**Kick-off: air-operated shut-off valve for 1 inch chemical lines**

Builders of wet benches and chemical supply cabinets need a two-way on/off valve for ultrapure water, HF, HCl, H2SO4 and NH4OH. Compressed air opens it, and it must close by itself when the air fails. We plan 5,000 a year.

**Line**
- Liquid up to 7 bar, where the loops' relief valves are set, with up to 5.5 bar of back pressure. It must also open against 0.9 bar of vacuum.
- Liquid from -17 °C. Hot acid lines reach 130 °C, at 5.6 bar.
- 190 l/min of water at 1 bar drop.
- Nothing the liquid touches may shed metal or particles. Customers qualify every wetted material, so three at most.

**Fits**
- Flared tube 25.4 x 22.2 mm, thread 1-7/16-12 UN, tube axis 27.2 mm above the panel.
- Two M6 or 1/4 inch screws, 95.4 mm apart across the line.
- Plant air at 4.2 to 7 bar, through a 1/8-27 NPT port.
- At most 240 mm long, 120 mm wide and 170 mm high, open or shut, and 1.3 kg.

**Use**
- About 200 strokes a day, with three years between overhauls.
- Acid fumes surround the valve.
- An operator must see at the bench whether it is open.
- An internal leak must show at a second 1/8-27 NPT port before it reaches the air side.
- Wearing parts are changed with the valve still piped in. Opening it must not throw parts at the fitter.

**Cost and making**
Works cost should stay under 150 euros, without moulds. We are a fluoropolymer moulder with a small machine shop. Our lathes have no face-grooving tools, and the cleanroom has hand presses but no automation.

The designer's answer:

## What the line asks of the valve

Two cases set the forces. Shut, the valve must hold 7 bar at the inlet with 5.5 bar behind it. Opening, it has only 4.2 bar of air, perhaps with vacuum in the line. The highest pressures, 7 bar of air and of liquid together, size the housing.

Three years at 200 strokes a day is about 220,000 strokes. Fumes mean that any metal must be enclosed.

## Keeping moving seals out of the liquid

| Option | Result |
|---|---|
| Ball valve | Its seats and stem seal rub in the liquid and shed particles |
| Poppet on a bellows | At 15% of its length a stroke, 6.4 mm needs 43 mm of bellows, and the folds hold liquid |
| Poppet on a thin flexing web | Nothing slides in the liquid, and it is low; the web must survive bending |

I take the third: poppet, web and rim in one piece.

The orifice is 25.4 mm. A stroke of 6.4 mm leaves 5.9 mm over the seat, because the poppet's groove takes 0.5. That gives 2π x 12.7 x 5.9 = 471 mm², against 387 mm² in the tube.

The web is 0.7 mm thick, arched at 7 mm radius. Its tension at 7 bar is about 0.7 x 7 / 0.7 = 7 MPa, against about 13 MPa yield for PTFE. A thicker web would be strained more by bending. Shut, its inner part is backed by the stem's plate; as the poppet lifts, the web rolls onto a cone in the retainer.

## Springs against liquid, air against springs

The liquid lifts the poppet over the seat's mean radius, 14.2 mm (633 mm²), and the web out to its crown at 20.5 mm (1,320 mm²). The lift is 0.7 x 633 + 0.55 x 687 = 821 N.

Two nested springs have a rate of about 41.6 N/mm together. From 73 mm free to 46 mm fitted they give 27 x 41.6 = 1,120 N, and 1,390 N open. One spring of the outer one's diameter and coils, with the pair's rate, would need 6.4 mm wire and run at about 656 MPa, uncorrected for curvature; the pair stays below 600. They are wound in opposite hands.

The 75 mm piston, less the 16 mm stem bore, gives 0.42 x 4,217 = 1,770 N at 4.2 bar. Springs and vacuum take 1,390 + 119 = 1,509 N, and springs a tenth strong 139 N more. A 68 mm piston gives only 1,440 N and would not open fully. Around the 75 mm bore the actuator is 96 mm across, inside the 120 mm limit.

## One housing, closed by a ring

| Option | Result |
|---|---|
| Body cut from a block | 124 x 107 x 108.5 mm of PFA is about 3.1 kg of costly resin a valve |
| Moulded body, actuator bolted on | Screws stand in the fumes, and there is another joint to align |
| Bowl and actuator housing in one moulding | A larger mould, but seat and threads share one axis |

The cost aim rules out the block. The third option also lets seat, ledge, tongue and retainer stop be turned in one chucking.

An M88 x 2 ring holds the cap. With 7 bar of air and liquid it carries about 0.7 x (5,204 - 201 + 1,320) = 4,430 N. Its thread is long on purpose: it lets go after about 25.5 mm, when only 1.5 mm of spring preload, some 60 N, is left. Eight lugs on the cap stand between the head's ribs, so that once they engage, turning the ring can't twist the web.

Air climbs inside the wall from its port to the head, where the ring girds the body. The neck's bore below the retainer's O-ring sees none.

The flare ends are separate and fused on. Moulded along their own axis, they have no parting line across the sealing nose. The nuts end 109 mm from the centre; the 11 mm left a side is too little for a screwed adaptor and its seal.

## A rim that seals without trusting the clamp

PTFE creeps, and the body's neck stretches under pressure, so a flat clamped rim would loosen. The rim has a 1.4 mm slot pressed over a 1.5 mm tongue, and its 1.5 mm lip fills a 1.4 mm moat. These flanks seal even if the clamp lifts a little.

The retainer screws down until its brim lands on the body, which limits the rim's nip to 0.1 mm. Above the web, two drains lead to the leak port.

## Pieces at 5,000 a year

| Piece | Material | Process | What it asks |
|---|---|---|---|
| Body | PFA | moulded with side cores, then turned | walls near 4 mm, draft, stock on sealing faces |
| Flare ends, 2 | PFA | moulded, fused on | parting line off the nose |
| Flare nuts, 2 | PFA | moulded on unscrewing cores | thread of about 2 mm pitch, drafted outside |
| Ring | PVDF | moulded on an unscrewing core | thread of 2 mm pitch, drafted outside |
| Diaphragm | PTFE | turned from sintered rod, faces milled | slot wide enough for a 1 mm cutter |
| Stem | PVDF | turned from rod, slotted | thread reliefs |
| Retainer, piston, cap | PVDF | moulded, then turned | ribs for stiffness, grooves cut afterwards |
| Indicator | PP | moulded in red | hollow, drafted |
| Springs, 2 | stainless spring steel 301 | coiled, coated | clear of solid when open |

PVDF serves most of the dry pieces because it stands fumes and costs much less than PFA. It also keeps the mass down: stainless would weigh over four times as much. The nuts are PFA, though it costs more, because PVDF ones would stop at 100 °C. The lathes can't cut the rim's slot in a face, so it is milled.

The lowest 6 mm of the diaphragm's stud is plain and 10 mm across. The stem's M10 thread therefore starts 7 mm up, above a plain 10 mm mouth; otherwise it would have to form its way into the PTFE.

Four FKM O-rings are bought, squeezed 20 to 25%, and two PTFE-faced seals, for the stem and the piston. In these an FKM O-ring of 1.8 or 2.5 mm cord, squeezed 16 to 17%, presses on a PTFE ring 0.7 or 1 mm thick, which does the sliding.

## Building it from above

1. Fuse the flare ends to the body and wash the pieces.
2. Screw the stem onto the diaphragm, press the rim over its tongue, and lay on the rim O-ring.
3. Hold the stem by its slot and screw in the retainer with its O-ring and the stem's seal.
4. Screw on the piston, holding the stem through the hollow post, then the indicator.
5. Add springs and cap, compress them in a hand press, and screw the ring down.
6. Test for leaks and fit the nuts.

An overhaul runs the same way back, with the body still piped in. There the ring takes the press's place, and a key from the overhaul kit, still to be drawn, which grips the ribs on the cap's dome, keeps the cap from turning while its lugs are clear of the head's ribs.

## Check against the brief

The model that follows has neither the web, seat and poppet resized for heat nor wider passages. The resizing holds up its release, and so does the flow until it is measured as enough, the buyer takes the higher drop or the passages are widened.

| Target | Verdict |
|---|---|
| Closes without air against 7 and 5.5 bar | To be tested; 1,120 - 821 = 299 N, or 187 N with springs a tenth weak, is left for seal drag, settling and the seat |
| Opens at 4.2 bar under vacuum | To be tested with the strongest springs; 1,770 - 1,509 - 139 = 122 N is left for seals and web, and if they take more, the piston must grow |
| Holds 7 bar | To be tested; the bowl's hoop stress is 0.7 x 24 / 4 = 4.2 MPa, but the seat's edge is estimated at 11 of PFA's 14 MPa, and ring and cap must still be worked out for their 4,430 N |
| -17 °C | To be tested |
| 130 °C at 5.6 bar | Missed: the PFA nuts stand it, but web, seat and poppet are near yield when hot; they must be resized for creep at 130 °C and burst-tested hot, perhaps at the cost of flow; the PVDF stem and retainer behind the web must be checked at that heat too |
| 190 l/min at 1 bar | Probably missed by a tenth; estimate 173 l/min, to be measured once web, seat and poppet are resized. Will the buyer take 190 l/min at (190 / 173)² = 1.2 bar, or more if the resizing costs flow? If not, the passages must be widened, in a larger body, with springs and piston to match its wider web |
| Three wetted materials at most, no metal | Met: two, PFA and PTFE; particles from seat and web are to be tested |
| Tube, screws, axis height, ports | Met: 1-7/16-12 UN ends for 25.4 x 22.2 mm tube, 7.1 mm slots 95.4 mm apart, axis at 27.2 mm, two 1/8-27 NPT ports |
| 240 x 120 x 170 mm | Met: 218 x 107.2 x 152.4 mm with the indicator up |
| 1.3 kg | Estimate 1.07 kg, to be weighed |
| 220,000 strokes | To be tested; the web bends past yield at each stroke, so its strain must first be set against PTFE's flex life |
| Fumes | To be tested; the springs are enclosed and coated, but their room breathes outside air, and must be piped to clean air if the coating fails |
| Position visible | Met: red, 5.6 mm proud when open |
| Leak shows first | Met for a small leak: the drains lie below the air seals; a burst web is to be tested |
| Service in place, no thrown parts | To be tested; only about 60 N is left as the ring lets go. While the lugs are clear, coming off or going on, the key must hold the cap against the ring's rubbing, at a friction of 0.3 at most 0.3 x 11 x 41.6 x 0.042 = 6 Nm |
| 150 euros | Not costed; resin, bought pieces and labour must be added up before release |

These are the trade-offs; feet, closing force and rim seal stay open:
- The feet are only 2.8 mm thick, so nobody may lean on the valve, and its tubes need clips; the instructions must say both. What the feet bear must be worked out, and they must be thickened if a fitter's weight can break them.
- The ring overhangs the screws' centres, so they are turned with a spanner from the side.
- The lugs engage only over the last 16 of 27 mm of spring travel, so the press must hold the cap until then.
- About 5 ml stays in the arms after draining.
- With 7 bar on both sides, little closing force is left: of the 1,120 - 0.7 x 1,320 = 196 N there is, springs a tenth under their force take 112 N. Sliding O-rings that stick could use up the other 84 N, so stem and piston have PTFE-faced seals, dearer but hardly sticking. Their drag must be tested with the weakest springs; if it is too high, springs and piston must be enlarged.
- The rim's seal must still be proved over heat cycles.

design.py (build123d, millimetres) builds the pieces and their assembly, and ends with product, the parts list, where each made piece names the folder of its shop programs. Its other words: bodies: what moves as one, the first standing still; joins: how the copies of a body hold; joints: a tree, each at 0 in the pose drawn; stops: copies that meet at the end of a range; springs: their two ends; order: each copy with the way it comes from, and how far; show: about six seconds of the product at work; stands: false if it is held, hung or bolted down; mounted: what a wall, door or bench holds; comes_out: pulls right out; yearly: how many are made in a year; spec: the ratings, loads, sizes and flows of such a product.

FILE: design.py
"""Air-operated PFA diaphragm valve, 1 inch flare ends, two-way, normally closed."""
from math import acos, cos, degrees, radians, sin, sqrt, tan

from build123d import *


HEIGHT, AXIS_Z = 146.8, 27.2
STROKE = 6.4  # a quarter of the orifice
DRAFT, CORE_DRAFT = tan(radians(1)), tan(radians(0.6))
PLAY = 0.1  # a side, off the inner part of a fit
LEAD_W, LEAD_L = 0.6, 1.5  # lead-in wherever a seal is pushed home
M8, M10 = (8, 1.25, 6.8), (10, 1.5, 8.5)  # diameter, pitch, tap drill; each engages two diameters

# Body, outside
BOWL_R, BOWL_Z = 28, 8.2
NECK_R, NECK_Z, NECK_TOP_R, NECK_TOP = 32.3, 50, 33.8, 73
HEAD_R, HEAD_PITCH, HEAD_Z, HEAD_THREAD_TOP, HEAD_TOP = 44, 2, 80, 106, 108.5  # M88 x 2
ARM_R, ARM_END, PIPE_R, WELD_X = 18.7, 47, 17.1, 62
BEAD_R, BEAD_W = 18.5, 3  # arms and ends are moulded at their fused length, with the bead
RIB_T, RIB_Z, RIB_LEAN, LONG_RIB_X, SHORT_RIB_X = 2.6, 34, 16, 17.5, 29
FOOT_W, FOOT_T, FOOT_KNEE, FOOT_TIP, LEG_SLOPE = 17.4, 2.8, 39, 53.6, 37
SLOT_W, SCREW_SPAN = 7.1, 95.4  # for M6 or 1/4 inch screws
ARROW_L, ARROW_W, ARROW_H = 16, 7, 0.5  # flow arrow on the back of the bowl
BOSS_R, AIR_Z, AIR_FACE = 7.7, 67.8, 50
TEST_X, TEST_Z, TEST_FACE = 11, 58.9, 46  # leak test port at the back, beside the way to the rear screw
# 1/8-27 NPT to ASME B1.20.1, cut by a taper tap: size at the mouth, pitch and tap drill
NPT, NPT_TAPER = (10.24, 0.941, 8.7), 1 / 16
PORT_THREAD, PORT_HOLE, PORT_CHAMFER_D, PORT_FLOOR_R = 8, 11, 11.4, 33
NPT_MEAN = round(NPT[0] - NPT_TAPER * PORT_HOLE / 2, 1)  # the taper's size halfway down the hole
PASSAGE_D, AIR_RISER_X, TEST_RISE = 2, 35, 2.7

# Body, inside, cored out to walls that can be moulded
ORIFICE_R, BORE_R, TUNNEL_R, RISER_R, CHAMBER_R, ELBOW_R = 12.7, 14.3, 13, 16.7, 24, 10.5
SEAT_Z, SEAT_W, SEAT_H, BRIDGE_Z = 46, 3, 1.7, 39
FLOOR_T, FLOOR_FALLS = 3.6, (7, 30)  # degrees, on the inlet and on the outlet side
VANE_T, VANE_TOP, VANE_END = 3.4, 52.5, 29
PILLAR_T, SPOKE_T, SPOKES, SPOKE_FROM, SPOKE_TO = 2.6, 3.2, 4, 40, 130
LEDGE_R, LEDGE_Z, TONGUE_R, TONGUE_W, TONGUE_H, MOAT_R, MOAT_Z = CHAMBER_R + 0.2, 57, 25.4, 1.5, 3, 28.3, 52.5
POCKET_R, POCKET_TOP, NECK_BORE_R, NECK_BORE_TOP = 28.5, 61.5, 29, 73
LOCK_R, LOCK_PITCH, LOCK_RELIEF_Z, LOCK_Z, LOCK_TOP, LOCK_BOSS_R = 31, 2, 76, 78, 86.5, 33.8  # M62 x 2
SOCKET_R, SOCKET_Z, HEAD_FLOOR, HEAD_RIBS, HEAD_RIB_T, HEAD_RIB_R = 40.7, 100, 82.5, 24, 2, 38

# Flare end and nut, for 1 inch flared tube 25.4 x 22.2
FLARE_R, FLARE_PITCH, FLARE_FROM = 18.25, 2.117, 8  # 1-7/16-12 UN
FLARE_TO, FLARE_L, NOSE_R, NOSE_TAPER, TUBE_R, TUBE_BORE_R = 26, 39.7, 14.3, 2.4, 12.7, 11.1
NUT_R, NUT_L, NUT_X = 23.6, 34.5, 74.5
FLUTES, FLUTE_R, FLUTE_DEPTH, FLUTE_FROM, FLUTE_PHASE = 12, 7, 0.6, 4, 5
NUT_THREAD, NUT_LIP, NUT_HOLE_R = 31, 29.5, TUBE_R + 0.2

# Ring, cap and indicator; the cap's heights count from the top of the body
RING_R, RING_Z, RING_H, RING_EDGE = 48, 80, 36.5, 0.8
COLLAR_R, COLLAR_TOP, CONE_R, SHOULDER_R, SHOULDER_H = 40.8, 10, 40.2, 38, 24.5
DOME_R, DOME_EDGE, CAP_H, EYE_R = 33, 37, HEIGHT - HEAD_TOP, 5.7
CAP_RIBS, CAP_RIB_T, CAP_RIB_R, CAP_PHASE = 12, 2.8, 35.3, 5
INDICATOR_R, INDICATOR_TOP = 5.2, 146
FLANGE_R, FLANGE_T, FLANGE_EDGE, SPIGOT_L, INDICATOR_SHANK = 42.8, 3.5, 0.6, 8, 2 * M8[0]
CYLINDER_R, CYLINDER_TOP, STOP_R, WELL_R, WELL_TOP = 37.5, 9, 35.2, 28.3, 33.5
MOUTH_W, MOUTH_L = 0.8, 3  # lead-in for the piston's seal
LUGS, LUG_W, LUG_L, LUG_POINT = 8, 7, 17, 3
RING_NOTCHES, RING_NOTCH = 12, (4, 4, 1)
RING_THREAD, RING_LIP = HEAD_THREAD_TOP + 0.5 - RING_Z, HEAD_TOP + FLANGE_T - RING_Z

# Diaphragm; its heights count from the body's ledge
POPPET_R, POPPET_GROOVE, SEAT_PLAY, CONE_TIP_R, CONE_BASE_R, CONE_H = 17, 0.5, 0.2, 5, 11, 2.7
WAIST_R, WAIST_FILLET, BACK_SLOPE = 11, 1, 15
WEB_R, WEB_T, WEB_SLOPE, VALLEY_R, VALLEY_Z = 7, 0.7, 30, 1, 2
# The rim's slot is tight on both flanks of the tongue, and its lip in the moat, so that it seals as the neck stretches
RIM_R, RIM_T, RIM_NIP = MOAT_R + 0.05, TONGUE_H + 0.8, 0.1
RIM_SLOT, RIM_LEAD = (TONGUE_R + 0.05, TONGUE_R + TONGUE_W - 0.05), 0.3
POPPET_FACE = SEAT_Z - POPPET_GROOVE - LEDGE_Z
CROWN = Vector(CHAMBER_R, 0) - Vector(0, WEB_R).rotate(Axis.Z, -WEB_SLOPE)  # centre of the web's arch
BACK_Z, BACK_FILLET, STUD_Z, RELIEF_W = -2.2, 4, 4, 2
STUD_L = 2 * M10[0] + RELIEF_W

# Stem
GUIDE_R, DRIVER_W, DRIVER_DEPTH = 8, 1.5, 3
STEM_Z, STEM_R, STEM_TOP, STEM_STUD = LEDGE_Z + BACK_Z, GUIDE_R - PLAY, 92.5, 2 * M8[0] + RELIEF_W
STEM_L, STEM_THREAD, STEM_HOLE = STEM_TOP - STEM_Z, 30.5, 33
STEM_MOUTH = 7  # below its thread the hole is plain, for the plain foot of the diaphragm's stud
PLATE_R, PLATE_H, BACKING_EDGE = 17, 6.5, 1.2

# Retainer; its heights count from the diaphragm's rim
RETAINER_Z, RECESS_R, GUIDE_Z, GLAND_R, GLAND_H = LEDGE_Z + RIM_T - RIM_NIP, PLATE_R + 0.5, 7.7, 12.2, 18.2
TROUGH_Z, CUP_R, CUP_WALL, BRIM_R, BRIM_Z, BRIM_T = 3, 24.6, 3.4, LOCK_BOSS_R, LOCK_TOP - RETAINER_Z, 3
RETAINER_THREAD = LOCK_Z - RETAINER_Z - 0.8
RETAINER_RIBS, RETAINER_RIB_T, DRAIN_Z, DRAIN_D = 4, 3.8, 3.7, 1.2

# Piston
PISTON_Z, HUB_R, HUB_THREAD, HUB_HOLE = 82.5, 12, 30, 32
DECK_Z, DECK_TOP, SKIRT_Z, SKIRT_R, SKIRT_BORE_R = 10, 13.5, 18.5, CYLINDER_R - 1.5 * PLAY, 32.4
HUB_DEPTH, SKIRT_TOP = STEM_TOP - PISTON_Z, HEAD_TOP + CYLINDER_TOP - STROKE - PISTON_Z
POST_R, POST_TOP, POST_THREAD = 7.5, 51.5, 18
PISTON_RIBS, PISTON_RIB_T, PILOT_R, PILOT_H = 12, 2.2, 15.2, 6

OUTER_SPRING, INNER_SPRING, SPRING_FREE = (5.6, 55, 3, "right"), (4.5, 40, 4.5, "left"), 73
SPRING_Z = PISTON_Z + DECK_TOP
SPRING_L = HEAD_TOP + WELL_TOP - SPRING_Z

# O-rings (bore, cord) and their grooves (root radius, lower flank, width)
RIM_SEAL, RIM_GROOVE = (52, 2), (25.9, 0, 1.5 + RIM_NIP)
RETAINER_SEAL, RETAINER_GROOVE = (53, 3), (26.75, 7.7, 4)  # squeezed by more than the warm neck swells
STEM_SEAL, STEM_GROOVE = STEM_R, (10.1, 13.2, 2.4)  # PTFE-faced; the radius on which it slides
HUB_SEAL, HUB_GROOVE = (15.5, 2), (9.5, 2.5, 2.6)
PISTON_SEAL, PISTON_GROOVE = CYLINDER_R, (34.4, 21.9, 3.4)  # likewise
CAP_SEAL, CAP_GROOVE = (78, 2), (39.2, -4.7, 2.7)

ALONG_X = Plane((0, 0, AXIS_Z), x_dir=(0, 0, 1), z_dir=(0, 1, 0))
PORT_AXIS = Axis((0, 0, AXIS_Z), (1, 0, 0))
AIR_PORT = Plane((AIR_FACE, 0, AIR_Z), z_dir=(1, 0, 0))
TEST_PORT = Plane((TEST_X, TEST_FACE, TEST_Z), z_dir=(0, 1, 0))
TEST_PASSAGE = Plane((TEST_X, sqrt(PORT_FLOOR_R ** 2 - TEST_X ** 2), TEST_Z + TEST_RISE), z_dir=TEST_PORT.z_dir)
PORTS, TEST_PASSAGE_L = [AIR_PORT, TEST_PORT], 6


def slope(angle):
    return tan(radians(angle))


def section(*corners, plane=Plane.XZ):
    """A closed outline through (radius, height) corners; a third number rounds that corner."""
    with BuildSketch(plane) as sketch:
        Polygon(*[corner[:2] for corner in corners], align=None)
        for u, v, radius in (corner for corner in corners if len(corner) == 3):
            fillet(sketch.vertices().sort_by_distance((u, v, 0))[0], radius)
    return sketch.sketch


def band(r0, r1, z, height):
    return section((r0, z), (r1, z), (r1, z + height), (r0, z + height))


def rib(outline, thickness, toward):
    """A radial rib that thins to thickness at its top (toward 1) or at its bottom (toward -1)."""
    box = outline.bounding_box()
    low, high = [thickness / 2 + box.size.Z * CORE_DRAFT, thickness / 2][::toward]
    with BuildPart() as part:
        extrude(outline, thickness, both=True)
        taper = section((-low, box.min.Z), (low, box.min.Z), (high, box.max.Z), (-high, box.max.Z), plane=Plane.YZ)
        extrude(taper, RING_R, both=True, mode=Mode.INTERSECT)
    return part.part


def floor(below=0):
    """All that lies under the chamber's floor, which falls so that the ring room empties into the outlet arm."""
    ridge, (gentle, steep) = AXIS_Z + 0.4 - below, FLOOR_FALLS
    with BuildPart() as part:
        extrude(section((-BOWL_R, 0), (BOWL_R, 0), (BOWL_R, ridge - BOWL_R * slope(steep) - below / 3), (0, ridge),
                        (-BOWL_R, ridge + BOWL_R * slope(gentle))), BOWL_R, both=True)
    return part.part


def vane():
    """It stands where the two halves of the flow meet, and hangs the seat's outlet side on the wall, so that the seat stays level."""
    root, wall = RISER_R - 1, CHAMBER_R + 1
    half, lean = VANE_T / 2, VANE_TOP * CORE_DRAFT
    with BuildPart() as part:
        for z, y in ((BOWL_Z, half + lean), (VANE_TOP, half)):
            side = [(root, y), (CHAMBER_R + 0.5, y - 0.3), (VANE_END, y - 1.2)]
            add(section(*side, *[(u, -v) for u, v in side[::-1]], plane=Plane.XY.offset(z)))
        loft(ruled=True)
        extrude(section((root, BOWL_Z + 3), (wall, BOWL_Z + 3), (VANE_END, AXIS_Z + BORE_R), (wall, SEAT_Z), (wall, VANE_TOP),
                        (root, SEAT_Z - 2 * SEAT_H)), VANE_T, both=True, mode=Mode.INTERSECT)
    return part.part


def inlet():
    """The passage of the left arm, which ends round under the seat."""
    wall = CHAMBER_R - 3
    with BuildPart() as room:
        revolve(section((0, -WELD_X), (BORE_R, -WELD_X), (BORE_R - (WELD_X - wall) * CORE_DRAFT, -wall), (TUNNEL_R + 0.1, -ELBOW_R),
                        (TUNNEL_R - 0.2, TUNNEL_R, ELBOW_R), (0, TUNNEL_R), plane=ALONG_X), PORT_AXIS)
        # Its roof drops, to leave a deep bridge under the seat
        extrude(section((-BOWL_R, AXIS_Z + BORE_R), (-ORIFICE_R, BRIDGE_Z), (ORIFICE_R, BRIDGE_Z - 1), (0, NECK_Z)),
                BOWL_R, both=True, mode=Mode.SUBTRACT)
    return room.part


def outlet():
    start = RISER_R + 1.5
    with BuildPart() as room:
        revolve(section((0, start), (BORE_R - (WELD_X - start) * CORE_DRAFT, start), (BORE_R, WELD_X), (0, WELD_X),
                        plane=ALONG_X), PORT_AXIS)
        add([floor(), vane()], mode=Mode.SUBTRACT)
    return room.part


def chamber(stock):
    """The orifice, and the ring room round the seat's tongue."""
    lean, ledge, seat, shoulder = LEDGE_Z * CORE_DRAFT, LEDGE_Z + stock, SEAT_Z + stock, SEAT_Z - SEAT_H
    with BuildPart() as room:
        revolve(section((RISER_R + lean, 0), (LEDGE_R - lean, 0), (LEDGE_R, ledge), (0, ledge), (0, seat),
                        (ORIFICE_R + SEAT_W, seat), (ORIFICE_R + SEAT_W, shoulder), (RISER_R, shoulder)))
        add(floor(), mode=Mode.SUBTRACT)
        with BuildSketch(Plane.YZ), Locations((0, AXIS_Z)):
            Circle(RISER_R)
        extrude(amount=-BOWL_R, mode=Mode.SUBTRACT)
        add(vane(), mode=Mode.SUBTRACT)
        revolve(section((0, AXIS_Z), (ORIFICE_R - 0.2, AXIS_Z), (ORIFICE_R, seat), (0, seat)))
    return room.part


def underside():
    """The hollow under the floor, round the inlet's elbow."""
    keel = [(0, AXIS_Z - RISER_R), (RISER_R - 0.2, AXIS_Z - RISER_R, RISER_R - 1), (RISER_R + 0.3, LEDGE_Z), (0, LEDGE_Z)]
    foot, lean = BOWL_Z + 0.5, AXIS_Z * CORE_DRAFT
    with BuildPart() as support:
        extrude(section(*keel, plane=Plane.YZ), BOWL_R, dir=(-1, 0, 0))
        revolve(section(*keel), revolution_arc=90)
        # The riser runs on down as a pillar, and spokes carry the springs' load from it to the wall
        revolve(section((RISER_R - PILLAR_T, foot), (RISER_R, foot), (RISER_R + lean, AXIS_Z), (RISER_R - PILLAR_T - lean, AXIS_Z)))
        with PolarLocations(0, SPOKES, SPOKE_FROM, SPOKE_TO - SPOKE_FROM, endpoint=True):
            add(rib(band(RISER_R - 1, BOWL_R, foot + 0.5, AXIS_Z), SPOKE_T, -1))
        mirror(about=Plane.XZ)
    with BuildPart() as room:
        revolve(section((0, 0), (CHAMBER_R + 0.2, 0), (CHAMBER_R - 0.4, NECK_Z), (0, NECK_Z)))
        add(floor(FLOOR_T), mode=Mode.INTERSECT)
        revolve(band(0, RISER_R - 1, 0, AXIS_Z))
        add(support.part, mode=Mode.SUBTRACT)
    return room.part


def port_core(port):
    with BuildPart() as room:
        with BuildSketch(port.offset(-CHAMBER_R)):
            Circle(NPT[2] / 2 - 0.35)
        extrude(amount=WELD_X, taper=-0.6)
        revolve(band(0, PORT_FLOOR_R, 0, HEAD_Z), mode=Mode.SUBTRACT)
    return room.part


def air_riser():
    """The air rises from its port into the head, which the ring girds, so that none acts on the neck."""
    with BuildPart() as room:
        with BuildSketch(Plane.XY.offset(AIR_Z)), Locations((AIR_RISER_X, 0)):
            SlotOverall(2.5 * PASSAGE_D, PASSAGE_D, 90)
        extrude(amount=LOCK_TOP + 1 - AIR_Z, taper=-0.6)
    return room.part


def foot_block():
    """Both feet, solid down to the base."""
    half = FOOT_W / 2
    with BuildPart() as block:
        extrude(section((0, 0), (FOOT_TIP, 0), (FOOT_TIP, FOOT_T - 0.3, 0.8), (FOOT_KNEE, FOOT_T, 1.5),
                        (0, FOOT_T + FOOT_KNEE * slope(LEG_SLOPE)), plane=Plane.YZ), FOOT_W, both=True)
        plan = section((-half - 0.6, 0), (half + 0.6, 0), (half, FOOT_TIP, 1), (-half, FOOT_TIP, 1), plane=Plane.XY)
        extrude(plan, NECK_Z, both=True, mode=Mode.INTERSECT)
        split(bisect_by=Plane.ZX.offset(CHAMBER_R - 3))
        mirror(about=Plane.XZ)
    return block.part


def feet():
    """Two sloping legs, each with a web beneath it and a slotted pad."""
    heel = FOOT_KNEE - 1
    rise = heel * slope(LEG_SLOPE)
    web = rib(section((CHAMBER_R + 1, 0), (FOOT_KNEE, 0), (CHAMBER_R + 0.5, BOWL_Z + 3)), RIB_T, -1)
    with BuildPart() as pair:
        add(foot_block())
        extrude(section((-heel, 0), (heel, 0), (0, rise), plane=Plane.YZ), FOOT_W, both=True, mode=Mode.SUBTRACT)
        with PolarLocations(0, 2, 90):
            add(web)
        with BuildSketch(), PolarLocations(FOOT_TIP, 2, 90):
            SlotCenterToCenter(2 * FOOT_TIP - SCREW_SPAN, SLOT_W)
        extrude(amount=FOOT_T, mode=Mode.SUBTRACT)
    return pair.part


def blade(thickness):
    """Corners of a rib's plan, drafted both ways from the parting plane."""
    root = thickness / 2 + HEAD_R / 2 * CORE_DRAFT
    tip = thickness - root
    return [(root, 0), (tip, HEAD_R), (-tip, HEAD_R), (-root, 0), (-tip, -HEAD_R), (tip, -HEAD_R)]


def gussets():
    """Ribs up the outside of the bowl and the neck; they lie along the way in which the mould's splits open."""
    top = BOWL_R + (HEAD_Z - RIB_Z) * slope(RIB_LEAN)
    with BuildPart() as part:
        with BuildSketch(), GridLocations(LONG_RIB_X, 0, 3, 1):
            Polygon(*blade(RIB_T))
        with BuildSketch(Plane.XY.offset(NECK_Z + 1)):
            with GridLocations(2 * SHORT_RIB_X, 0, 2, 1):
                Polygon(*blade(RIB_T - 0.6))
            Rectangle(HEAD_R, RIB_T, align=(Align.MAX, Align.CENTER))
        extrude(amount=HEAD_Z)
        revolve(section((0, RIB_Z), (BOWL_R - 0.1, RIB_Z), (top, HEAD_Z), (0, HEAD_Z)), mode=Mode.INTERSECT)
    return part.part


def flow_arrow():
    tip, barb, shaft = ARROW_L / 2, ARROW_W / 2, ARROW_W / 6
    half = [(-tip, shaft), (tip - ARROW_W, shaft), (tip - ARROW_W, barb)]
    with BuildPart() as arrow:
        extrude(section(*[(x, AXIS_Z - z) for x, z in half], (tip, AXIS_Z), *[(x, AXIS_Z + z) for x, z in half[::-1]]),
                NECK_R, dir=(0, 1, 0))
        revolve(band(BOWL_R - 1, BOWL_R + ARROW_H, 0, NECK_Z), mode=Mode.INTERSECT)
    return arrow.part


def neck_bores(stock=0):
    """Corners of the bores for the retainer's seal and for its thread, which clears that seal."""
    minor, top = LOCK_R - LOCK_PITCH / 2, stock / 2
    return [(NECK_BORE_R - stock, POCKET_TOP + 0.5), (NECK_BORE_R - top, NECK_BORE_TOP),
            (minor - stock / 3, NECK_BORE_TOP + 2), (minor, LOCK_TOP + stock)]


def body_blank(stock=0):
    """The body without its inside threads; stock is what the mould leaves on the sealing faces."""
    ledge, tongue, moat = LEDGE_Z + stock, TONGUE_R - stock, TONGUE_R + TONGUE_W
    with BuildPart() as body:
        revolve(section((0, 0), (ARM_R, 0), (ARM_R, ARM_END, 0.8), (PIPE_R, ARM_END + 0.3), (PIPE_R, WELD_X - BEAD_W),
                        (BEAD_R, WELD_X - BEAD_W, 1.3), (BEAD_R, WELD_X, 1.3), (0, WELD_X), plane=ALONG_X), PORT_AXIS)
        mirror(about=Plane.YZ)
        revolve(section((0, BOWL_Z), (BOWL_R, BOWL_Z, 3), (BOWL_R, NECK_Z - 2.5), (NECK_R, NECK_Z, 1.5),
                        (NECK_TOP_R, NECK_TOP), (HEAD_R, HEAD_Z), (HEAD_R, HEAD_THREAD_TOP),
                        (FLANGE_R, HEAD_THREAD_TOP + 0.7), (FLANGE_R, HEAD_TOP), (0, HEAD_TOP)))
        add([gussets(), feet(), flow_arrow()])
        for port in PORTS:
            with BuildSketch(port):
                Circle(BOSS_R)
            extrude(amount=-CHAMBER_R, taper=-0.6)
        # Wall round the air's riser
        with Locations((AIR_RISER_X - 1, 0, LOCK_RELIEF_Z)):
            Cylinder(2.5 * PASSAGE_D, BOSS_R)
        # Inside; the moat has no draft where it grips the diaphragm's lip
        revolve(section((0, ledge), (tongue, ledge), (tongue, ledge + TONGUE_H), (moat, ledge + TONGUE_H),
                        (moat, ledge), (moat + 0.1, MOAT_Z), (MOAT_R - 0.1, MOAT_Z), (MOAT_R, LEDGE_Z),
                        (MOAT_R, LEDGE_Z + TONGUE_H), (MOAT_R + 0.05, POCKET_TOP), *neck_bores(stock),
                        (LOCK_BOSS_R, LOCK_TOP + stock), (LOCK_BOSS_R + 0.1, LOCK_Z - 0.9), (SOCKET_R - 0.7, HEAD_FLOOR, 1),
                        (SOCKET_R - 0.5, SOCKET_Z), (SOCKET_R - stock, SOCKET_Z), (SOCKET_R - stock / 2, HEAD_TOP - LEAD_L),
                        (SOCKET_R + LEAD_W, HEAD_TOP), (0, HEAD_TOP)), mode=Mode.SUBTRACT)
        # Ribs carry the ring's pull from the head down to the neck, and key the cap
        with PolarLocations(0, HEAD_RIBS, 180 / HEAD_RIBS):
            add(rib(section((LOCK_BOSS_R - 1, LOCK_RELIEF_Z), (SOCKET_R + 1, HEAD_FLOOR - 1), (SOCKET_R + 1, SOCKET_Z - 0.5),
                            (HEAD_RIB_R, SOCKET_Z - 0.5), (LOCK_BOSS_R + 1, LOCK_TOP - 0.5), (LOCK_BOSS_R - 1, LOCK_TOP - 0.5)),
                    HEAD_RIB_T, 1))
        for room in (chamber(stock), inlet(), outlet(), underside(), air_riser(), *map(port_core, PORTS)):
            add(room, mode=Mode.SUBTRACT)
    return body.part


def make_body():
    with BuildPart() as body:
        add(body_blank())
        revolve(band(0, POCKET_R, LEDGE_Z + TONGUE_H, POCKET_TOP - LEDGE_Z), mode=Mode.SUBTRACT)
        revolve(band(0, LOCK_R, LOCK_RELIEF_Z, LOCK_TOP - LOCK_RELIEF_Z), mode=Mode.SUBTRACT)
        with Locations(*PORTS):
            CounterSinkHole(NPT[2] / 2, PORT_CHAMFER_D / 2, PORT_HOLE, 90)
            Cone((NPT[0] - NPT_TAPER * PORT_THREAD) / 2, NPT[0] / 2, PORT_THREAD,
                 align=(Align.CENTER, Align.CENTER, Align.MAX), mode=Mode.SUBTRACT)
        with Locations(TEST_PASSAGE):
            Hole(PASSAGE_D / 2, TEST_PASSAGE_L)
    return body.part


def make_flare_end():
    with BuildPart() as end:
        revolve(section((BORE_R, 0), (PIPE_R, 0), (PIPE_R + FLARE_FROM * DRAFT, FLARE_FROM - 1), (FLARE_R, FLARE_FROM),
                        (FLARE_R, FLARE_TO - 1), (PIPE_R, FLARE_TO), (NOSE_R + 0.2, FLARE_TO, 0.5),
                        (NOSE_R, FLARE_L - NOSE_TAPER), (NOSE_R - NOSE_TAPER, FLARE_L), (TUBE_BORE_R, FLARE_L),
                        (TUBE_BORE_R + 0.2, FLARE_TO + 3, 5), (BORE_R - 0.3, FLARE_TO - 4, 5)))
    return end.part


def make_flare_nut():
    top_r = NUT_R - NUT_L * CORE_DRAFT
    with BuildPart() as flute:
        for z, r in ((1, NUT_R + 0.3), (FLUTE_FROM, NUT_R - 0.7 * FLUTE_DEPTH), (NUT_L, top_r - FLUTE_DEPTH)):
            with BuildSketch(Plane.XY.offset(z)), Locations((r + FLUTE_R, 0)):
                Circle(FLUTE_R)
        loft(ruled=True)
    with BuildPart() as nut:
        # The lip round the hole pinches the tube's flare against the nose
        revolve(section((FLARE_R + 0.7, 0), (NUT_R, 0, 1), (top_r, NUT_L, 1.5), (NUT_HOLE_R + 0.1, NUT_L, 0.8),
                        (NUT_HOLE_R, NUT_LIP), (NOSE_R, NUT_LIP), (NOSE_R + 1.5, NUT_THREAD),
                        (FLARE_R, NUT_THREAD), (FLARE_R, 0.7)))
        with PolarLocations(0, FLUTES, 180 / FLUTES):
            add(flute.part, mode=Mode.SUBTRACT)
    return nut.part


def on_arch(radius, angle):
    """A point about the centre of the web's arch; the angle counts from its crown, outward."""
    return CROWN + Vector(0, radius).rotate(Axis.Z, -angle)


def on_cone(r, above=0):
    """A corner on the cone that runs from the arch down to the poppet's waist, on its wet side or so far above it."""
    end = on_arch(WEB_R + above, -WEB_SLOPE)
    return r, end.Y - (end.X - r) * slope(WEB_SLOPE)


def valley_angle():
    """Where the dry side leaves the arch and turns up to the rim."""
    return degrees(acos((VALLEY_Z - CROWN.Y) / (WEB_R + WEB_T + VALLEY_R)))


def back_r():
    """Where the dry side meets the poppet's flat back."""
    return (BACK_Z - on_cone(0, WEB_T)[1]) / slope(WEB_SLOPE)


def web_faces():
    """The wet side of the web, from the rim round the waist to the poppet's edge, and the dry side, from the rim inward."""
    with BuildLine() as wet:
        arch = CenterArc(CROWN, WEB_R, 90 - WEB_SLOPE, 2 * WEB_SLOPE)
        cone = Line(arch @ 1, on_cone(WAIST_R + WAIST_FILLET * (1 - sin(radians(WEB_SLOPE)))))
        waist = JernArc(cone @ 1, cone % 1, WAIST_FILLET, 180 - WEB_SLOPE - BACK_SLOPE)
        PolarLine(waist @ 1, (POPPET_R - (waist @ 1).X) / cos(radians(BACK_SLOPE)), -BACK_SLOPE)
    with BuildLine() as dry:
        turn = valley_angle()
        CenterArc(on_arch(WEB_R + WEB_T + VALLEY_R, turn), VALLEY_R, 0, -90 - turn)
        arch = CenterArc(CROWN, WEB_R + WEB_T, 90 - turn, turn + WEB_SLOPE)
        cone = Line(arch @ 1, Vector(back_r(), BACK_Z) - (arch % 1) * BACK_FILLET * slope(WEB_SLOPE / 2))
        JernArc(cone @ 1, cone % 1, BACK_FILLET, -WEB_SLOPE)
    return wet.wire(), dry.wire()


def stud(size, length, z=0):
    """Corners of a threaded end, from its shoulder at the height z over the relief to its tip."""
    r, root = size[0] / 2, size[2] / 2 - 0.25
    return [(root, z), (root, z + RELIEF_W), (r, z + RELIEF_W), (r, z + length - r + root), (root, z + length), (0, z + length)]


def make_diaphragm():
    """Shut, the web's cone lies on the stem's plate; as the poppet lifts, the arch rolls inward and the web lies on the retainer."""
    wet, dry = web_faces()
    tip, (inner, outer) = POPPET_FACE - CONE_H, RIM_SLOT
    with BuildPart() as diaphragm:
        with BuildSketch(Plane.XZ):
            with BuildLine():
                add([wet, dry])
                Polyline(wet @ 1, (POPPET_R, POPPET_FACE), (CONE_BASE_R, POPPET_FACE), (CONE_TIP_R, tip), (0, tip),
                         *stud(M10, STUD_L, STUD_Z)[::-1], (M10[0] / 2, STUD_Z), (M10[0] / 2, BACK_Z), dry @ 1)
                Polyline(wet @ 0, (inner - RIM_LEAD, 0), (inner, RIM_LEAD), (inner, TONGUE_H), (outer, TONGUE_H), (outer, RIM_LEAD),
                         (outer + RIM_LEAD, 0), (RIM_R - RIM_LEAD, 0), (RIM_R, RIM_LEAD), (RIM_R, RIM_T),
                         ((dry @ 0).X, RIM_T), dry @ 0)
            make_face()
            # The groove's round flanks lead the poppet onto the seat
            with Locations((ORIFICE_R + SEAT_W / 2, POPPET_FACE)):
                SlotCenterToCenter(SEAT_W + 2 * SEAT_PLAY, 2 * POPPET_GROOVE, mode=Mode.SUBTRACT)
        revolve()
    return diaphragm.part


def make_stem():
    """Its plate spreads the springs' load over the poppet's back, and backs the web."""
    with BuildPart() as stem:
        revolve(section((0, 0), (back_r(), 0, BACK_FILLET), (PLATE_R, (PLATE_R - back_r()) * slope(WEB_SLOPE), BACKING_EDGE),
                        (PLATE_R, PLATE_H), (STEM_R, PLATE_H, 0.4), (STEM_R, STEM_L - LEAD_L), (STEM_R - LEAD_W, STEM_L),
                        *stud(M8, STEM_STUD, STEM_L)))
        with Locations(Plane.YX):
            CounterBoreHole(M10[2] / 2, M10[0] / 2, STEM_THREAD, STEM_HOLE)
        # A screwdriver down the piston's post holds the stem, so that the web isn't twisted
        with Locations((0, 0, STEM_L + STEM_STUD)):
            Box(2 * STEM_R, DRIVER_W, 2 * DRIVER_DEPTH, mode=Mode.SUBTRACT)
    return stem.part


def retainer_outside():
    """Corners of the retainer's turned outside, from the rim's O-ring to the thread."""
    pilot, land, step = POCKET_R - PLAY, NECK_BORE_R - PLAY, RETAINER_GROOVE[1] - 2
    return [(pilot, RIM_GROOVE[2]), (pilot, step - 0.5), (land, step), (land, RETAINER_THREAD - 1.2)]


def retainer_blank(stock=0):
    """The retainer without its grooves. Its brim lands on the body: that sets the rim's squeeze and bears the air's load."""
    nose = on_arch(WEB_R + WEB_T + VALLEY_R, valley_angle())
    nose_r = VALLEY_R - RIM_NIP
    flank, top = nose.X + nose_r, BRIM_Z + BRIM_T
    backing = [(r, VALLEY_Z - RIM_T + (nose.X - r) * slope(WEB_SLOPE) - nose_r / cos(radians(WEB_SLOPE))) for r in (RECESS_R, flank)]
    outside = [(r + stock * (0.5 + z / BRIM_Z), z) for r, z in retainer_outside()]
    with BuildPart() as retainer:
        revolve(section((*backing[0], BACKING_EDGE), (*backing[1], nose_r - 0.05), (flank, 0), (RIM_GROOVE[0], 0),
                        (RIM_GROOVE[0], RIM_GROOVE[2]), *outside, (LOCK_R, RETAINER_THREAD), (LOCK_R, BRIM_Z - stock),
                        (BRIM_R, BRIM_Z - stock), (BRIM_R - 0.04, top), (CUP_R + 2, top),
                        (CUP_R + 1.7, RETAINER_THREAD + 1), (CUP_R + 0.2, RETAINER_THREAD - 1), (CUP_R, TROUGH_Z, 1),
                        (RECESS_R + CUP_WALL, TROUGH_Z, 1), (RECESS_R + CUP_WALL - 0.2, GUIDE_Z + CUP_WALL, 3),
                        (GLAND_R + 0.1, GUIDE_Z + CUP_WALL, 1), (GLAND_R, GLAND_H), (GUIDE_R - stock, GLAND_H),
                        (GUIDE_R - stock / 2, GUIDE_Z), (RECESS_R - 0.1, GUIDE_Z, 0.5)))
        # The ribs take the key that screws it home
        with PolarLocations(0, RETAINER_RIBS):
            add(rib(section((RECESS_R + 1, TROUGH_Z - 0.5), (CUP_R + 1, TROUGH_Z - 0.5), (CUP_R + 1, GLAND_H - 3.5),
                            (GLAND_R - 1, GLAND_H - 3.5), (GLAND_R - 1, GUIDE_Z + 1), (RECESS_R + 1, GUIDE_Z + 1)),
                    RETAINER_RIB_T, 1))
    return retainer.part


def make_retainer():
    with BuildPart() as retainer:
        add(retainer_blank())
        for mouth, groove in ((NECK_BORE_R, RETAINER_GROOVE), (GUIDE_R, STEM_GROOVE)):
            revolve(band(mouth, *groove), mode=Mode.SUBTRACT)
        # The drains to the test port start above the web's reach, and run inside two ribs
        with Locations(Plane.XZ * Pos(0, DRAIN_Z)):
            Hole(DRAIN_D / 2)
    return retainer.part


def piston_blank(stock=0):
    """The piston without its grooves and threads: a ribbed cup on a hollow hub, which runs on as the indicator's post."""
    skirt, lean = SKIRT_R + stock, stock / 2
    socket, hole = GUIDE_R - stock, M8[2] / 2 - lean / 2
    with BuildPart() as piston:
        revolve(section((socket + lean, -stock), (HUB_R, -stock), (HUB_R + 0.1, DECK_Z), (WELL_R + 2, DECK_Z, 2), (SKIRT_R, SKIRT_Z),
                        (skirt + 0.6 * lean, SKIRT_Z + 0.5), (skirt, SKIRT_TOP), (SKIRT_BORE_R + 0.2, SKIRT_TOP),
                        (SKIRT_BORE_R, SKIRT_Z), (WELL_R - 0.3, DECK_TOP), (POST_R + 0.7, DECK_TOP), (POST_R, POST_TOP),
                        (hole, POST_TOP), (hole - 1.5 * lean, HUB_HOLE), (hole, HUB_DEPTH - stock), (socket, HUB_DEPTH - stock)))
        # Pilot for the inner spring; the cup centres the outer one
        revolve(section((PILOT_R - 2, DECK_TOP), (PILOT_R, DECK_TOP), (PILOT_R - 0.3, DECK_TOP + PILOT_H, 1),
                        (PILOT_R - 1.8, DECK_TOP + PILOT_H)))
        with PolarLocations(0, PISTON_RIBS):
            add(rib(section((HUB_R - 1, 0.5), (PILOT_R, 0.5), (WELL_R - 1, DECK_Z + 0.5), (HUB_R - 1, DECK_Z + 0.5)),
                    PISTON_RIB_T, -1))
    return piston.part


def make_piston():
    """The hub's socket centres it on the stem; the O-ring there keeps the air out of the thread, and the thread from turning."""
    with BuildPart() as piston:
        add(piston_blank())
        for mouth, groove in ((CYLINDER_R, PISTON_GROOVE), (GUIDE_R, HUB_GROOVE)):
            revolve(band(mouth, *groove), mode=Mode.SUBTRACT)
        revolve(band(0, M8[0] / 2, 0, HUB_THREAD), mode=Mode.SUBTRACT)
        revolve(band(0, M8[0] / 2, POST_TOP, -POST_THREAD), mode=Mode.SUBTRACT)
    return piston.part


def cap_blank(stock=0):
    """The cap without its groove. The spring room breathes through the gap round the indicator."""
    spigot, bore, lean, ledge = SOCKET_R - PLAY + stock, CYLINDER_R - stock, stock / 2, SHOULDER_H - 3
    with BuildPart() as cap:
        revolve(section((bore + MOUTH_W, -SPIGOT_L), (spigot - lean, -SPIGOT_L), (spigot, 0), (FLANGE_R, 0),
                        (FLANGE_R - 0.05, FLANGE_T, FLANGE_EDGE), (COLLAR_R + 0.1, FLANGE_T), (COLLAR_R, COLLAR_TOP, 0.7),
                        (CONE_R, COLLAR_TOP + 0.4), (SHOULDER_R, SHOULDER_H, 3), (DOME_R, SHOULDER_H + 0.5),
                        (DOME_R - 1, DOME_EDGE, 5), (PILOT_R, CAP_H, 100), (EYE_R + 0.1, CAP_H, 1.5), (EYE_R, WELL_TOP),
                        (WELL_R, WELL_TOP, 0.7), (WELL_R + 0.6, ledge, 1.5), (STOP_R - 0.7, ledge, 1),
                        (STOP_R, CYLINDER_TOP), (bore, CYLINDER_TOP), (bore + lean, MOUTH_L - SPIGOT_L)))
        # Pilot for the inner spring
        revolve(section((PILOT_R - 2.5, WELL_TOP), (PILOT_R, WELL_TOP), (PILOT_R - 0.3, WELL_TOP - PILOT_H, 1),
                        (PILOT_R - 2.3, WELL_TOP - PILOT_H)))
        with PolarLocations(0, CAP_RIBS):
            add(cap_rib(ledge + 1))
        with PolarLocations(0, LUGS, -CAP_PHASE):
            add(cap_lug())
    return cap.part


def cap_lug():
    """It finds its way between two ribs of the body's head, so that the ring can't turn cap, piston and poppet."""
    inner, outer, tip, half = CYLINDER_R + MOUTH_W + PLAY, SOCKET_R - 0.65, -SPIGOT_L - LUG_L, LUG_W / 2
    lean = LUG_L * CORE_DRAFT
    side = [(0.5, tip), (half - lean, tip + LUG_POINT), (half, -SPIGOT_L)]
    with BuildPart() as lug:
        revolve(section((inner + lean, tip), (outer - lean, tip), (outer, -SPIGOT_L), (inner, -SPIGOT_L)))
        extrude(section(*side, *[(-y, z) for y, z in side[::-1]], plane=Plane.YZ), RING_R, mode=Mode.INTERSECT)
    return lug.part


def cap_rib(foot):
    with BuildPart() as part:
        add(rib(section((WELL_R + 2, foot), (SHOULDER_R + 0.2, foot), (CAP_RIB_R, DOME_EDGE, 4),
                        (WELL_R - 4, DOME_EDGE + 0.4), (WELL_R - 4, WELL_TOP + 1), (WELL_R + 1, WELL_TOP + 1)), CAP_RIB_T, 1))
        crest = part.faces().filter_by(GeomType.CYLINDER)[0]
        fillet(crest.edges().filter_by(GeomType.LINE, reverse=True), 0.8)
    return part.part


def make_cap():
    with BuildPart() as cap:
        add(cap_blank())
        revolve(band(SOCKET_R, *CAP_GROOVE), mode=Mode.SUBTRACT)
    return cap.part


def make_ring():
    """Its thread ends well under the lip, where the wall is thicker and bends most."""
    with BuildPart() as ring:
        revolve(section((HEAD_R + 0.5, 0), (RING_R, 0, RING_EDGE), (RING_R - RING_H * CORE_DRAFT, RING_H, 2.5),
                        (COLLAR_R + 0.35, RING_H, 0.5), (COLLAR_R + 0.25, RING_LIP), (FLANGE_R + 0.15, RING_LIP, FLANGE_EDGE + 0.2),
                        (FLANGE_R + 0.2, RING_THREAD + 0.6), (HEAD_R, RING_THREAD), (HEAD_R, 0.5)))
        # Notches in its underside hold it while the mould's core unscrews
        with PolarLocations(HEAD_R, RING_NOTCHES):
            Box(*RING_NOTCH, align=(Align.CENTER, Align.CENTER, Align.MIN), mode=Mode.SUBTRACT)
    return ring.part


def make_indicator():
    top, r, hollow = INDICATOR_TOP - PISTON_Z - POST_TOP, M8[0] / 2, 2
    with BuildPart() as indicator:
        revolve(section((hollow, -INDICATOR_SHANK), (r - 0.8, -INDICATOR_SHANK), (r, 0.8 - INDICATOR_SHANK), (r, 0),
                        (INDICATOR_R + top * CORE_DRAFT, 0), (INDICATOR_R, top, 0.5), (0, top), (0, top - 2.5),
                        (hollow - 0.3, top - 2.5, 1)))
    return indicator.part


def make_spring(wire, outer):
    with BuildPart() as spring:
        revolve(band(outer / 2 - wire, outer / 2, 0, SPRING_L))
    return spring.part


def make_o_ring(bore, cord):
    # They are squeezed by 20 to 25%, but drawn round
    with BuildPart() as ring:
        Torus((bore + cord) / 2, cord / 2)
    return ring.part


def fitted(seal, groove, base):
    """An O-ring in its groove, in a piece whose origin is at the height base."""
    return Pos(0, 0, base + groove[1] + groove[2] / 2) * make_o_ring(*seal)


def fitted_faced(face, groove, base):
    """A PTFE-faced seal in its groove; its O-ring and its face are drawn as one plain ring."""
    root, z, width = groove
    with BuildPart() as seal:
        revolve(band(*sorted((root, face)), 0, width - 2 * PLAY))
    return Pos(0, 0, base + z) * seal.part


if __name__ == "__main__":
    flare_end, flare_nut = make_flare_end(), make_flare_nut()
    assembly = Compound(children=[
        Location() * make_body(),  # Body-1
        *[Pos(s * WELD_X, 0, AXIS_Z) * Rot(0, s * 90, 0) * flare_end for s in (-1, 1)],  # Flare end
        *[Pos(s * NUT_X, 0, AXIS_Z) * Rot(-FLUTE_PHASE, s * 90, 0) * flare_nut for s in (-1, 1)],  # Flare nut
        Pos(0, 0, LEDGE_Z) * make_diaphragm(),  # Diaphragm-1
        Pos(0, 0, STEM_Z) * make_stem(),  # Stem-1
        Pos(0, 0, RETAINER_Z) * make_retainer(),  # Retainer-1
        Pos(0, 0, PISTON_Z) * make_piston(),  # Piston-1
        Pos(0, 0, PISTON_Z + POST_TOP) * make_indicator(),  # Indicator-1
        Pos(0, 0, SPRING_Z) * make_spring(*OUTER_SPRING[:2]),  # Outer spring-1
        Pos(0, 0, SPRING_Z) * make_spring(*INNER_SPRING[:2]),  # Inner spring-1
        Pos(0, 0, HEAD_TOP) * Rot(0, 0, CAP_PHASE) * make_cap(),  # Cap-1
        Pos(0, 0, RING_Z) * make_ring(),  # Ring-1
        fitted(RIM_SEAL, RIM_GROOVE, RETAINER_Z),  # Rim O-ring-1
        fitted(RETAINER_SEAL, RETAINER_GROOVE, RETAINER_Z),  # Retainer O-ring-1
        fitted_faced(STEM_SEAL, STEM_GROOVE, RETAINER_Z),  # Stem seal-1
        fitted(HUB_SEAL, HUB_GROOVE, PISTON_Z),  # Hub O-ring-1
        fitted_faced(PISTON_SEAL, PISTON_GROOVE, PISTON_Z),  # Piston seal-1
        fitted(CAP_SEAL, CAP_GROOVE, HEAD_TOP),  # Cap O-ring-1
    ])


def thread(male, d, pitch, start, end, plane=Plane.XY):
    return {"male": male, "d": d, "pitch": pitch, "from": list(plane.offset(start).origin), "to": list(plane.offset(end).origin)}


def made(folder, material, finish, *threads):
    return {"folder": folder, "material": material, "finish": finish, "threads": list(threads)}


def o_ring(bore, cord):
    return {"bought": f"ORING {bore}x{cord}", "material": "rubber FKM", "finish": "black rubber"}


def faced_seal(face, groove):
    return {"bought": f"PTFE-faced seal {2 * face:g}x{2 * groove[0]:g}x{groove[2]:g}", "material": "rubber FKM", "finish": "black rubber"}


def from_above(copy):
    return {"put": [copy], "from": [0, 0, 1], "travel": 80}


def from_below(copy):
    return {"put": [copy], "from": [0, 0, -1], "travel": 30}


PFA, PVDF = "#b9c6e4 plastic", "#cfd2e2 plastic"
SIDES = [(1, "inlet nut", -1), (2, "outlet nut", 1)]
# With no tube the nuts sit loose; degrees until one meets the bare nose, and until it comes off
NUT_HOME = 360 / FLARE_PITCH * (WELD_X + FLARE_L - NOSE_TAPER + NOSE_R - NUT_HOLE_R - NUT_X - NUT_LIP)
NUT_OFF = 360 / FLARE_PITCH * (WELD_X + FLARE_TO - NUT_X)

product = {
    "name": "PFA pneumatic diaphragm valve, 1 inch, normally closed",
    "yearly": 5000,
    "pieces": {
        "Body": made("body", "PFA", PFA, thread(True, 2 * HEAD_R, HEAD_PITCH, HEAD_Z, HEAD_THREAD_TOP),
                     thread(False, 2 * LOCK_R, LOCK_PITCH, LOCK_Z, LOCK_TOP),
                     *[thread(False, NPT_MEAN, NPT[1], -PORT_THREAD, 0, port) for port in PORTS]),
        "Flare end": made("flare_end", "PFA", PFA, thread(True, 2 * FLARE_R, FLARE_PITCH, FLARE_FROM, FLARE_TO)),
        "Flare nut": made("flare_nut", "PFA", PFA, thread(False, 2 * FLARE_R, FLARE_PITCH, 0, NUT_THREAD)),
        "Diaphragm": made("diaphragm", "PTFE", "white plastic", thread(True, *M10[:2], STUD_Z + RELIEF_W, STUD_Z + STUD_L)),
        "Stem": made("stem", "PVDF", PVDF, thread(False, *M10[:2], STEM_MOUTH, STEM_THREAD),
                     thread(True, *M8[:2], STEM_L + RELIEF_W, STEM_L + STEM_STUD)),
        "Retainer": made("retainer", "PVDF", PVDF, thread(True, 2 * LOCK_R, LOCK_PITCH, RETAINER_THREAD, BRIM_Z)),
        "Piston": made("piston", "PVDF", PVDF, thread(False, *M8[:2], HUB_DEPTH, HUB_THREAD),
                       thread(False, *M8[:2], POST_TOP - POST_THREAD, POST_TOP)),
        "Indicator": made("indicator", "PP", "#b3201c plastic", thread(True, *M8[:2], -INDICATOR_SHANK, 0)),
        "Outer spring": made("outer_spring", "stainless spring steel 301", "dark grey plastic"),
        "Inner spring": made("inner_spring", "stainless spring steel 301", "dark grey plastic"),
        "Cap": made("cap", "PVDF", PVDF),
        "Ring": made("ring", "PVDF", PVDF, thread(False, 2 * HEAD_R, HEAD_PITCH, 0, RING_THREAD)),
        "Rim O-ring": o_ring(*RIM_SEAL),
        "Retainer O-ring": o_ring(*RETAINER_SEAL),
        "Stem seal": faced_seal(STEM_SEAL, STEM_GROOVE),
        "Hub O-ring": o_ring(*HUB_SEAL),
        "Piston seal": faced_seal(PISTON_SEAL, PISTON_GROOVE),
        "Cap O-ring": o_ring(*CAP_SEAL),
    },
    # Only the diaphragm's poppet moves with the piston; its rim stays in the body
    "bodies": {"frame": ["Body-1"], "piston": ["Piston-1", "Stem-1", "Diaphragm-1", "Indicator-1", "Piston seal-1", "Hub O-ring-1"],
               **{name: [f"Flare nut-{n}"] for n, name, s in SIDES}},
    "joins": [[f"Flare end-{n}", "Body-1", "weld"] for n, name, s in SIDES],
    "joints": [{"name": "lift", "type": "slide", "on": "frame", "moves": "piston", "at": [0, 0, SPRING_Z],
                "axis": [0, 0, 1], "range": [0, STROKE]},
               *[{"name": name, "type": "screw", "on": "frame", "moves": name, "at": [s * NUT_X, 0, AXIS_Z], "axis": [s, 0, 0],
                  "pitch": FLARE_PITCH, "range": [NUT_HOME, NUT_OFF], "comes_out": True} for n, name, s in SIDES]],
    "stops": [{"joint": "lift", "at": 0, "between": ["Diaphragm-1", "Body-1"]},
              {"joint": "lift", "at": STROKE, "between": ["Piston-1", "Cap-1"]},
              *[{"joint": name, "at": NUT_HOME, "between": [f"Flare nut-{n}", f"Flare end-{n}"]} for n, name, s in SIDES]],
    "springs": [*[{"copy": copy, "from": ["piston", [0, 0, SPRING_Z]], "to": ["frame", [0, 0, SPRING_Z + SPRING_L]]}
                  for copy in ("Outer spring-1", "Inner spring-1")],
                # The diaphragm has no preload, and only its web flexes between rim and poppet
                {"copy": "Diaphragm-1", "from": ["frame", [0, 0, LEDGE_Z]], "to": ["piston", [0, 0, LEDGE_Z + POPPET_FACE - CONE_H]]}],
    "order": [
        {"put": ["Body-1"]},
        *[{"put": [f"Flare end-{n}"], "from": [s, 0, 0], "travel": 20} for n, name, s in SIDES],
        {"group": "poppet", "steps": [{"put": ["Diaphragm-1"]}, from_above("Stem-1")]},
        from_above("@poppet"), from_above("Rim O-ring-1"),
        {"group": "retainer", "steps": [{"put": ["Retainer-1"]}, from_below("Retainer O-ring-1"), from_above("Stem seal-1")]},
        from_above("@retainer"),
        {"group": "piston", "steps": [{"put": ["Piston-1"]}, from_above("Piston seal-1"), from_below("Hub O-ring-1")]},
        from_above("@piston"), from_above("Indicator-1"), from_above("Inner spring-1"), from_above("Outer spring-1"),
        {"group": "cap", "steps": [{"put": ["Cap-1"]}, from_below("Cap O-ring-1")]},
        from_above("@cap"), from_above("Ring-1"),
        *[{"put": [f"Flare nut-{n}"], "from": [s, 0, 0], "travel": 40} for n, name, s in SIDES],
    ],
    "show": [{"move": {"lift": STROKE}, "seconds": 1.5}, {"move": {"lift": 0}, "seconds": 1.5}] * 2,
    "stands": False,
    "mounted": ["Body-1"],
    "spec": {
        # For the liquid: 7 bar falls to 5.6 at 130 C; ambient is 66 C at most
        "bar": 7, "range_c": [-17, 130], "size": [None, 2 * FOOT_TIP, HEIGHT],
        "wetted": ["Body-1", "Flare end-1", "Flare end-2", "Diaphragm-1"],
        "meets": ["ultrapure water", "HF", "HCl", "H2SO4", "NH4OH"],
        "mates": [*[["Body-1", "1/8 NPT", port.origin, port.z_dir] for port in PORTS],
                  ["Body-1", f"holes {SCREW_SPAN}"],
                  *[[f"Flare end-{n}", "1-7/16-12", [s * (WELD_X + FLARE_L), 0, AXIS_Z], [s, 0, 0]] for n, name, s in SIDES]],
        # The bore is the tube's; over the seat the passage is a ring gap 5.9 high, of larger area
        "flows": [{"of": "water", "bar": 7, "in": [-100, 0, AXIS_Z], "out": [100, 0, AXIS_Z],
                   "open": {"lift": STROKE}, "shut": {"lift": 0}, "bore": 2 * TUBE_BORE_R}],
        "work": [{"drive": "lift", "by": "fluid", "out": "lift", "travel": STROKE, "rated": 1770}],  # air at 4.2 bar
        "loads": [{"in": "Body-1", "bar": 7}, {"in": "Cap-1", "bar": 7}],  # liquid and air at their highest
    },
}
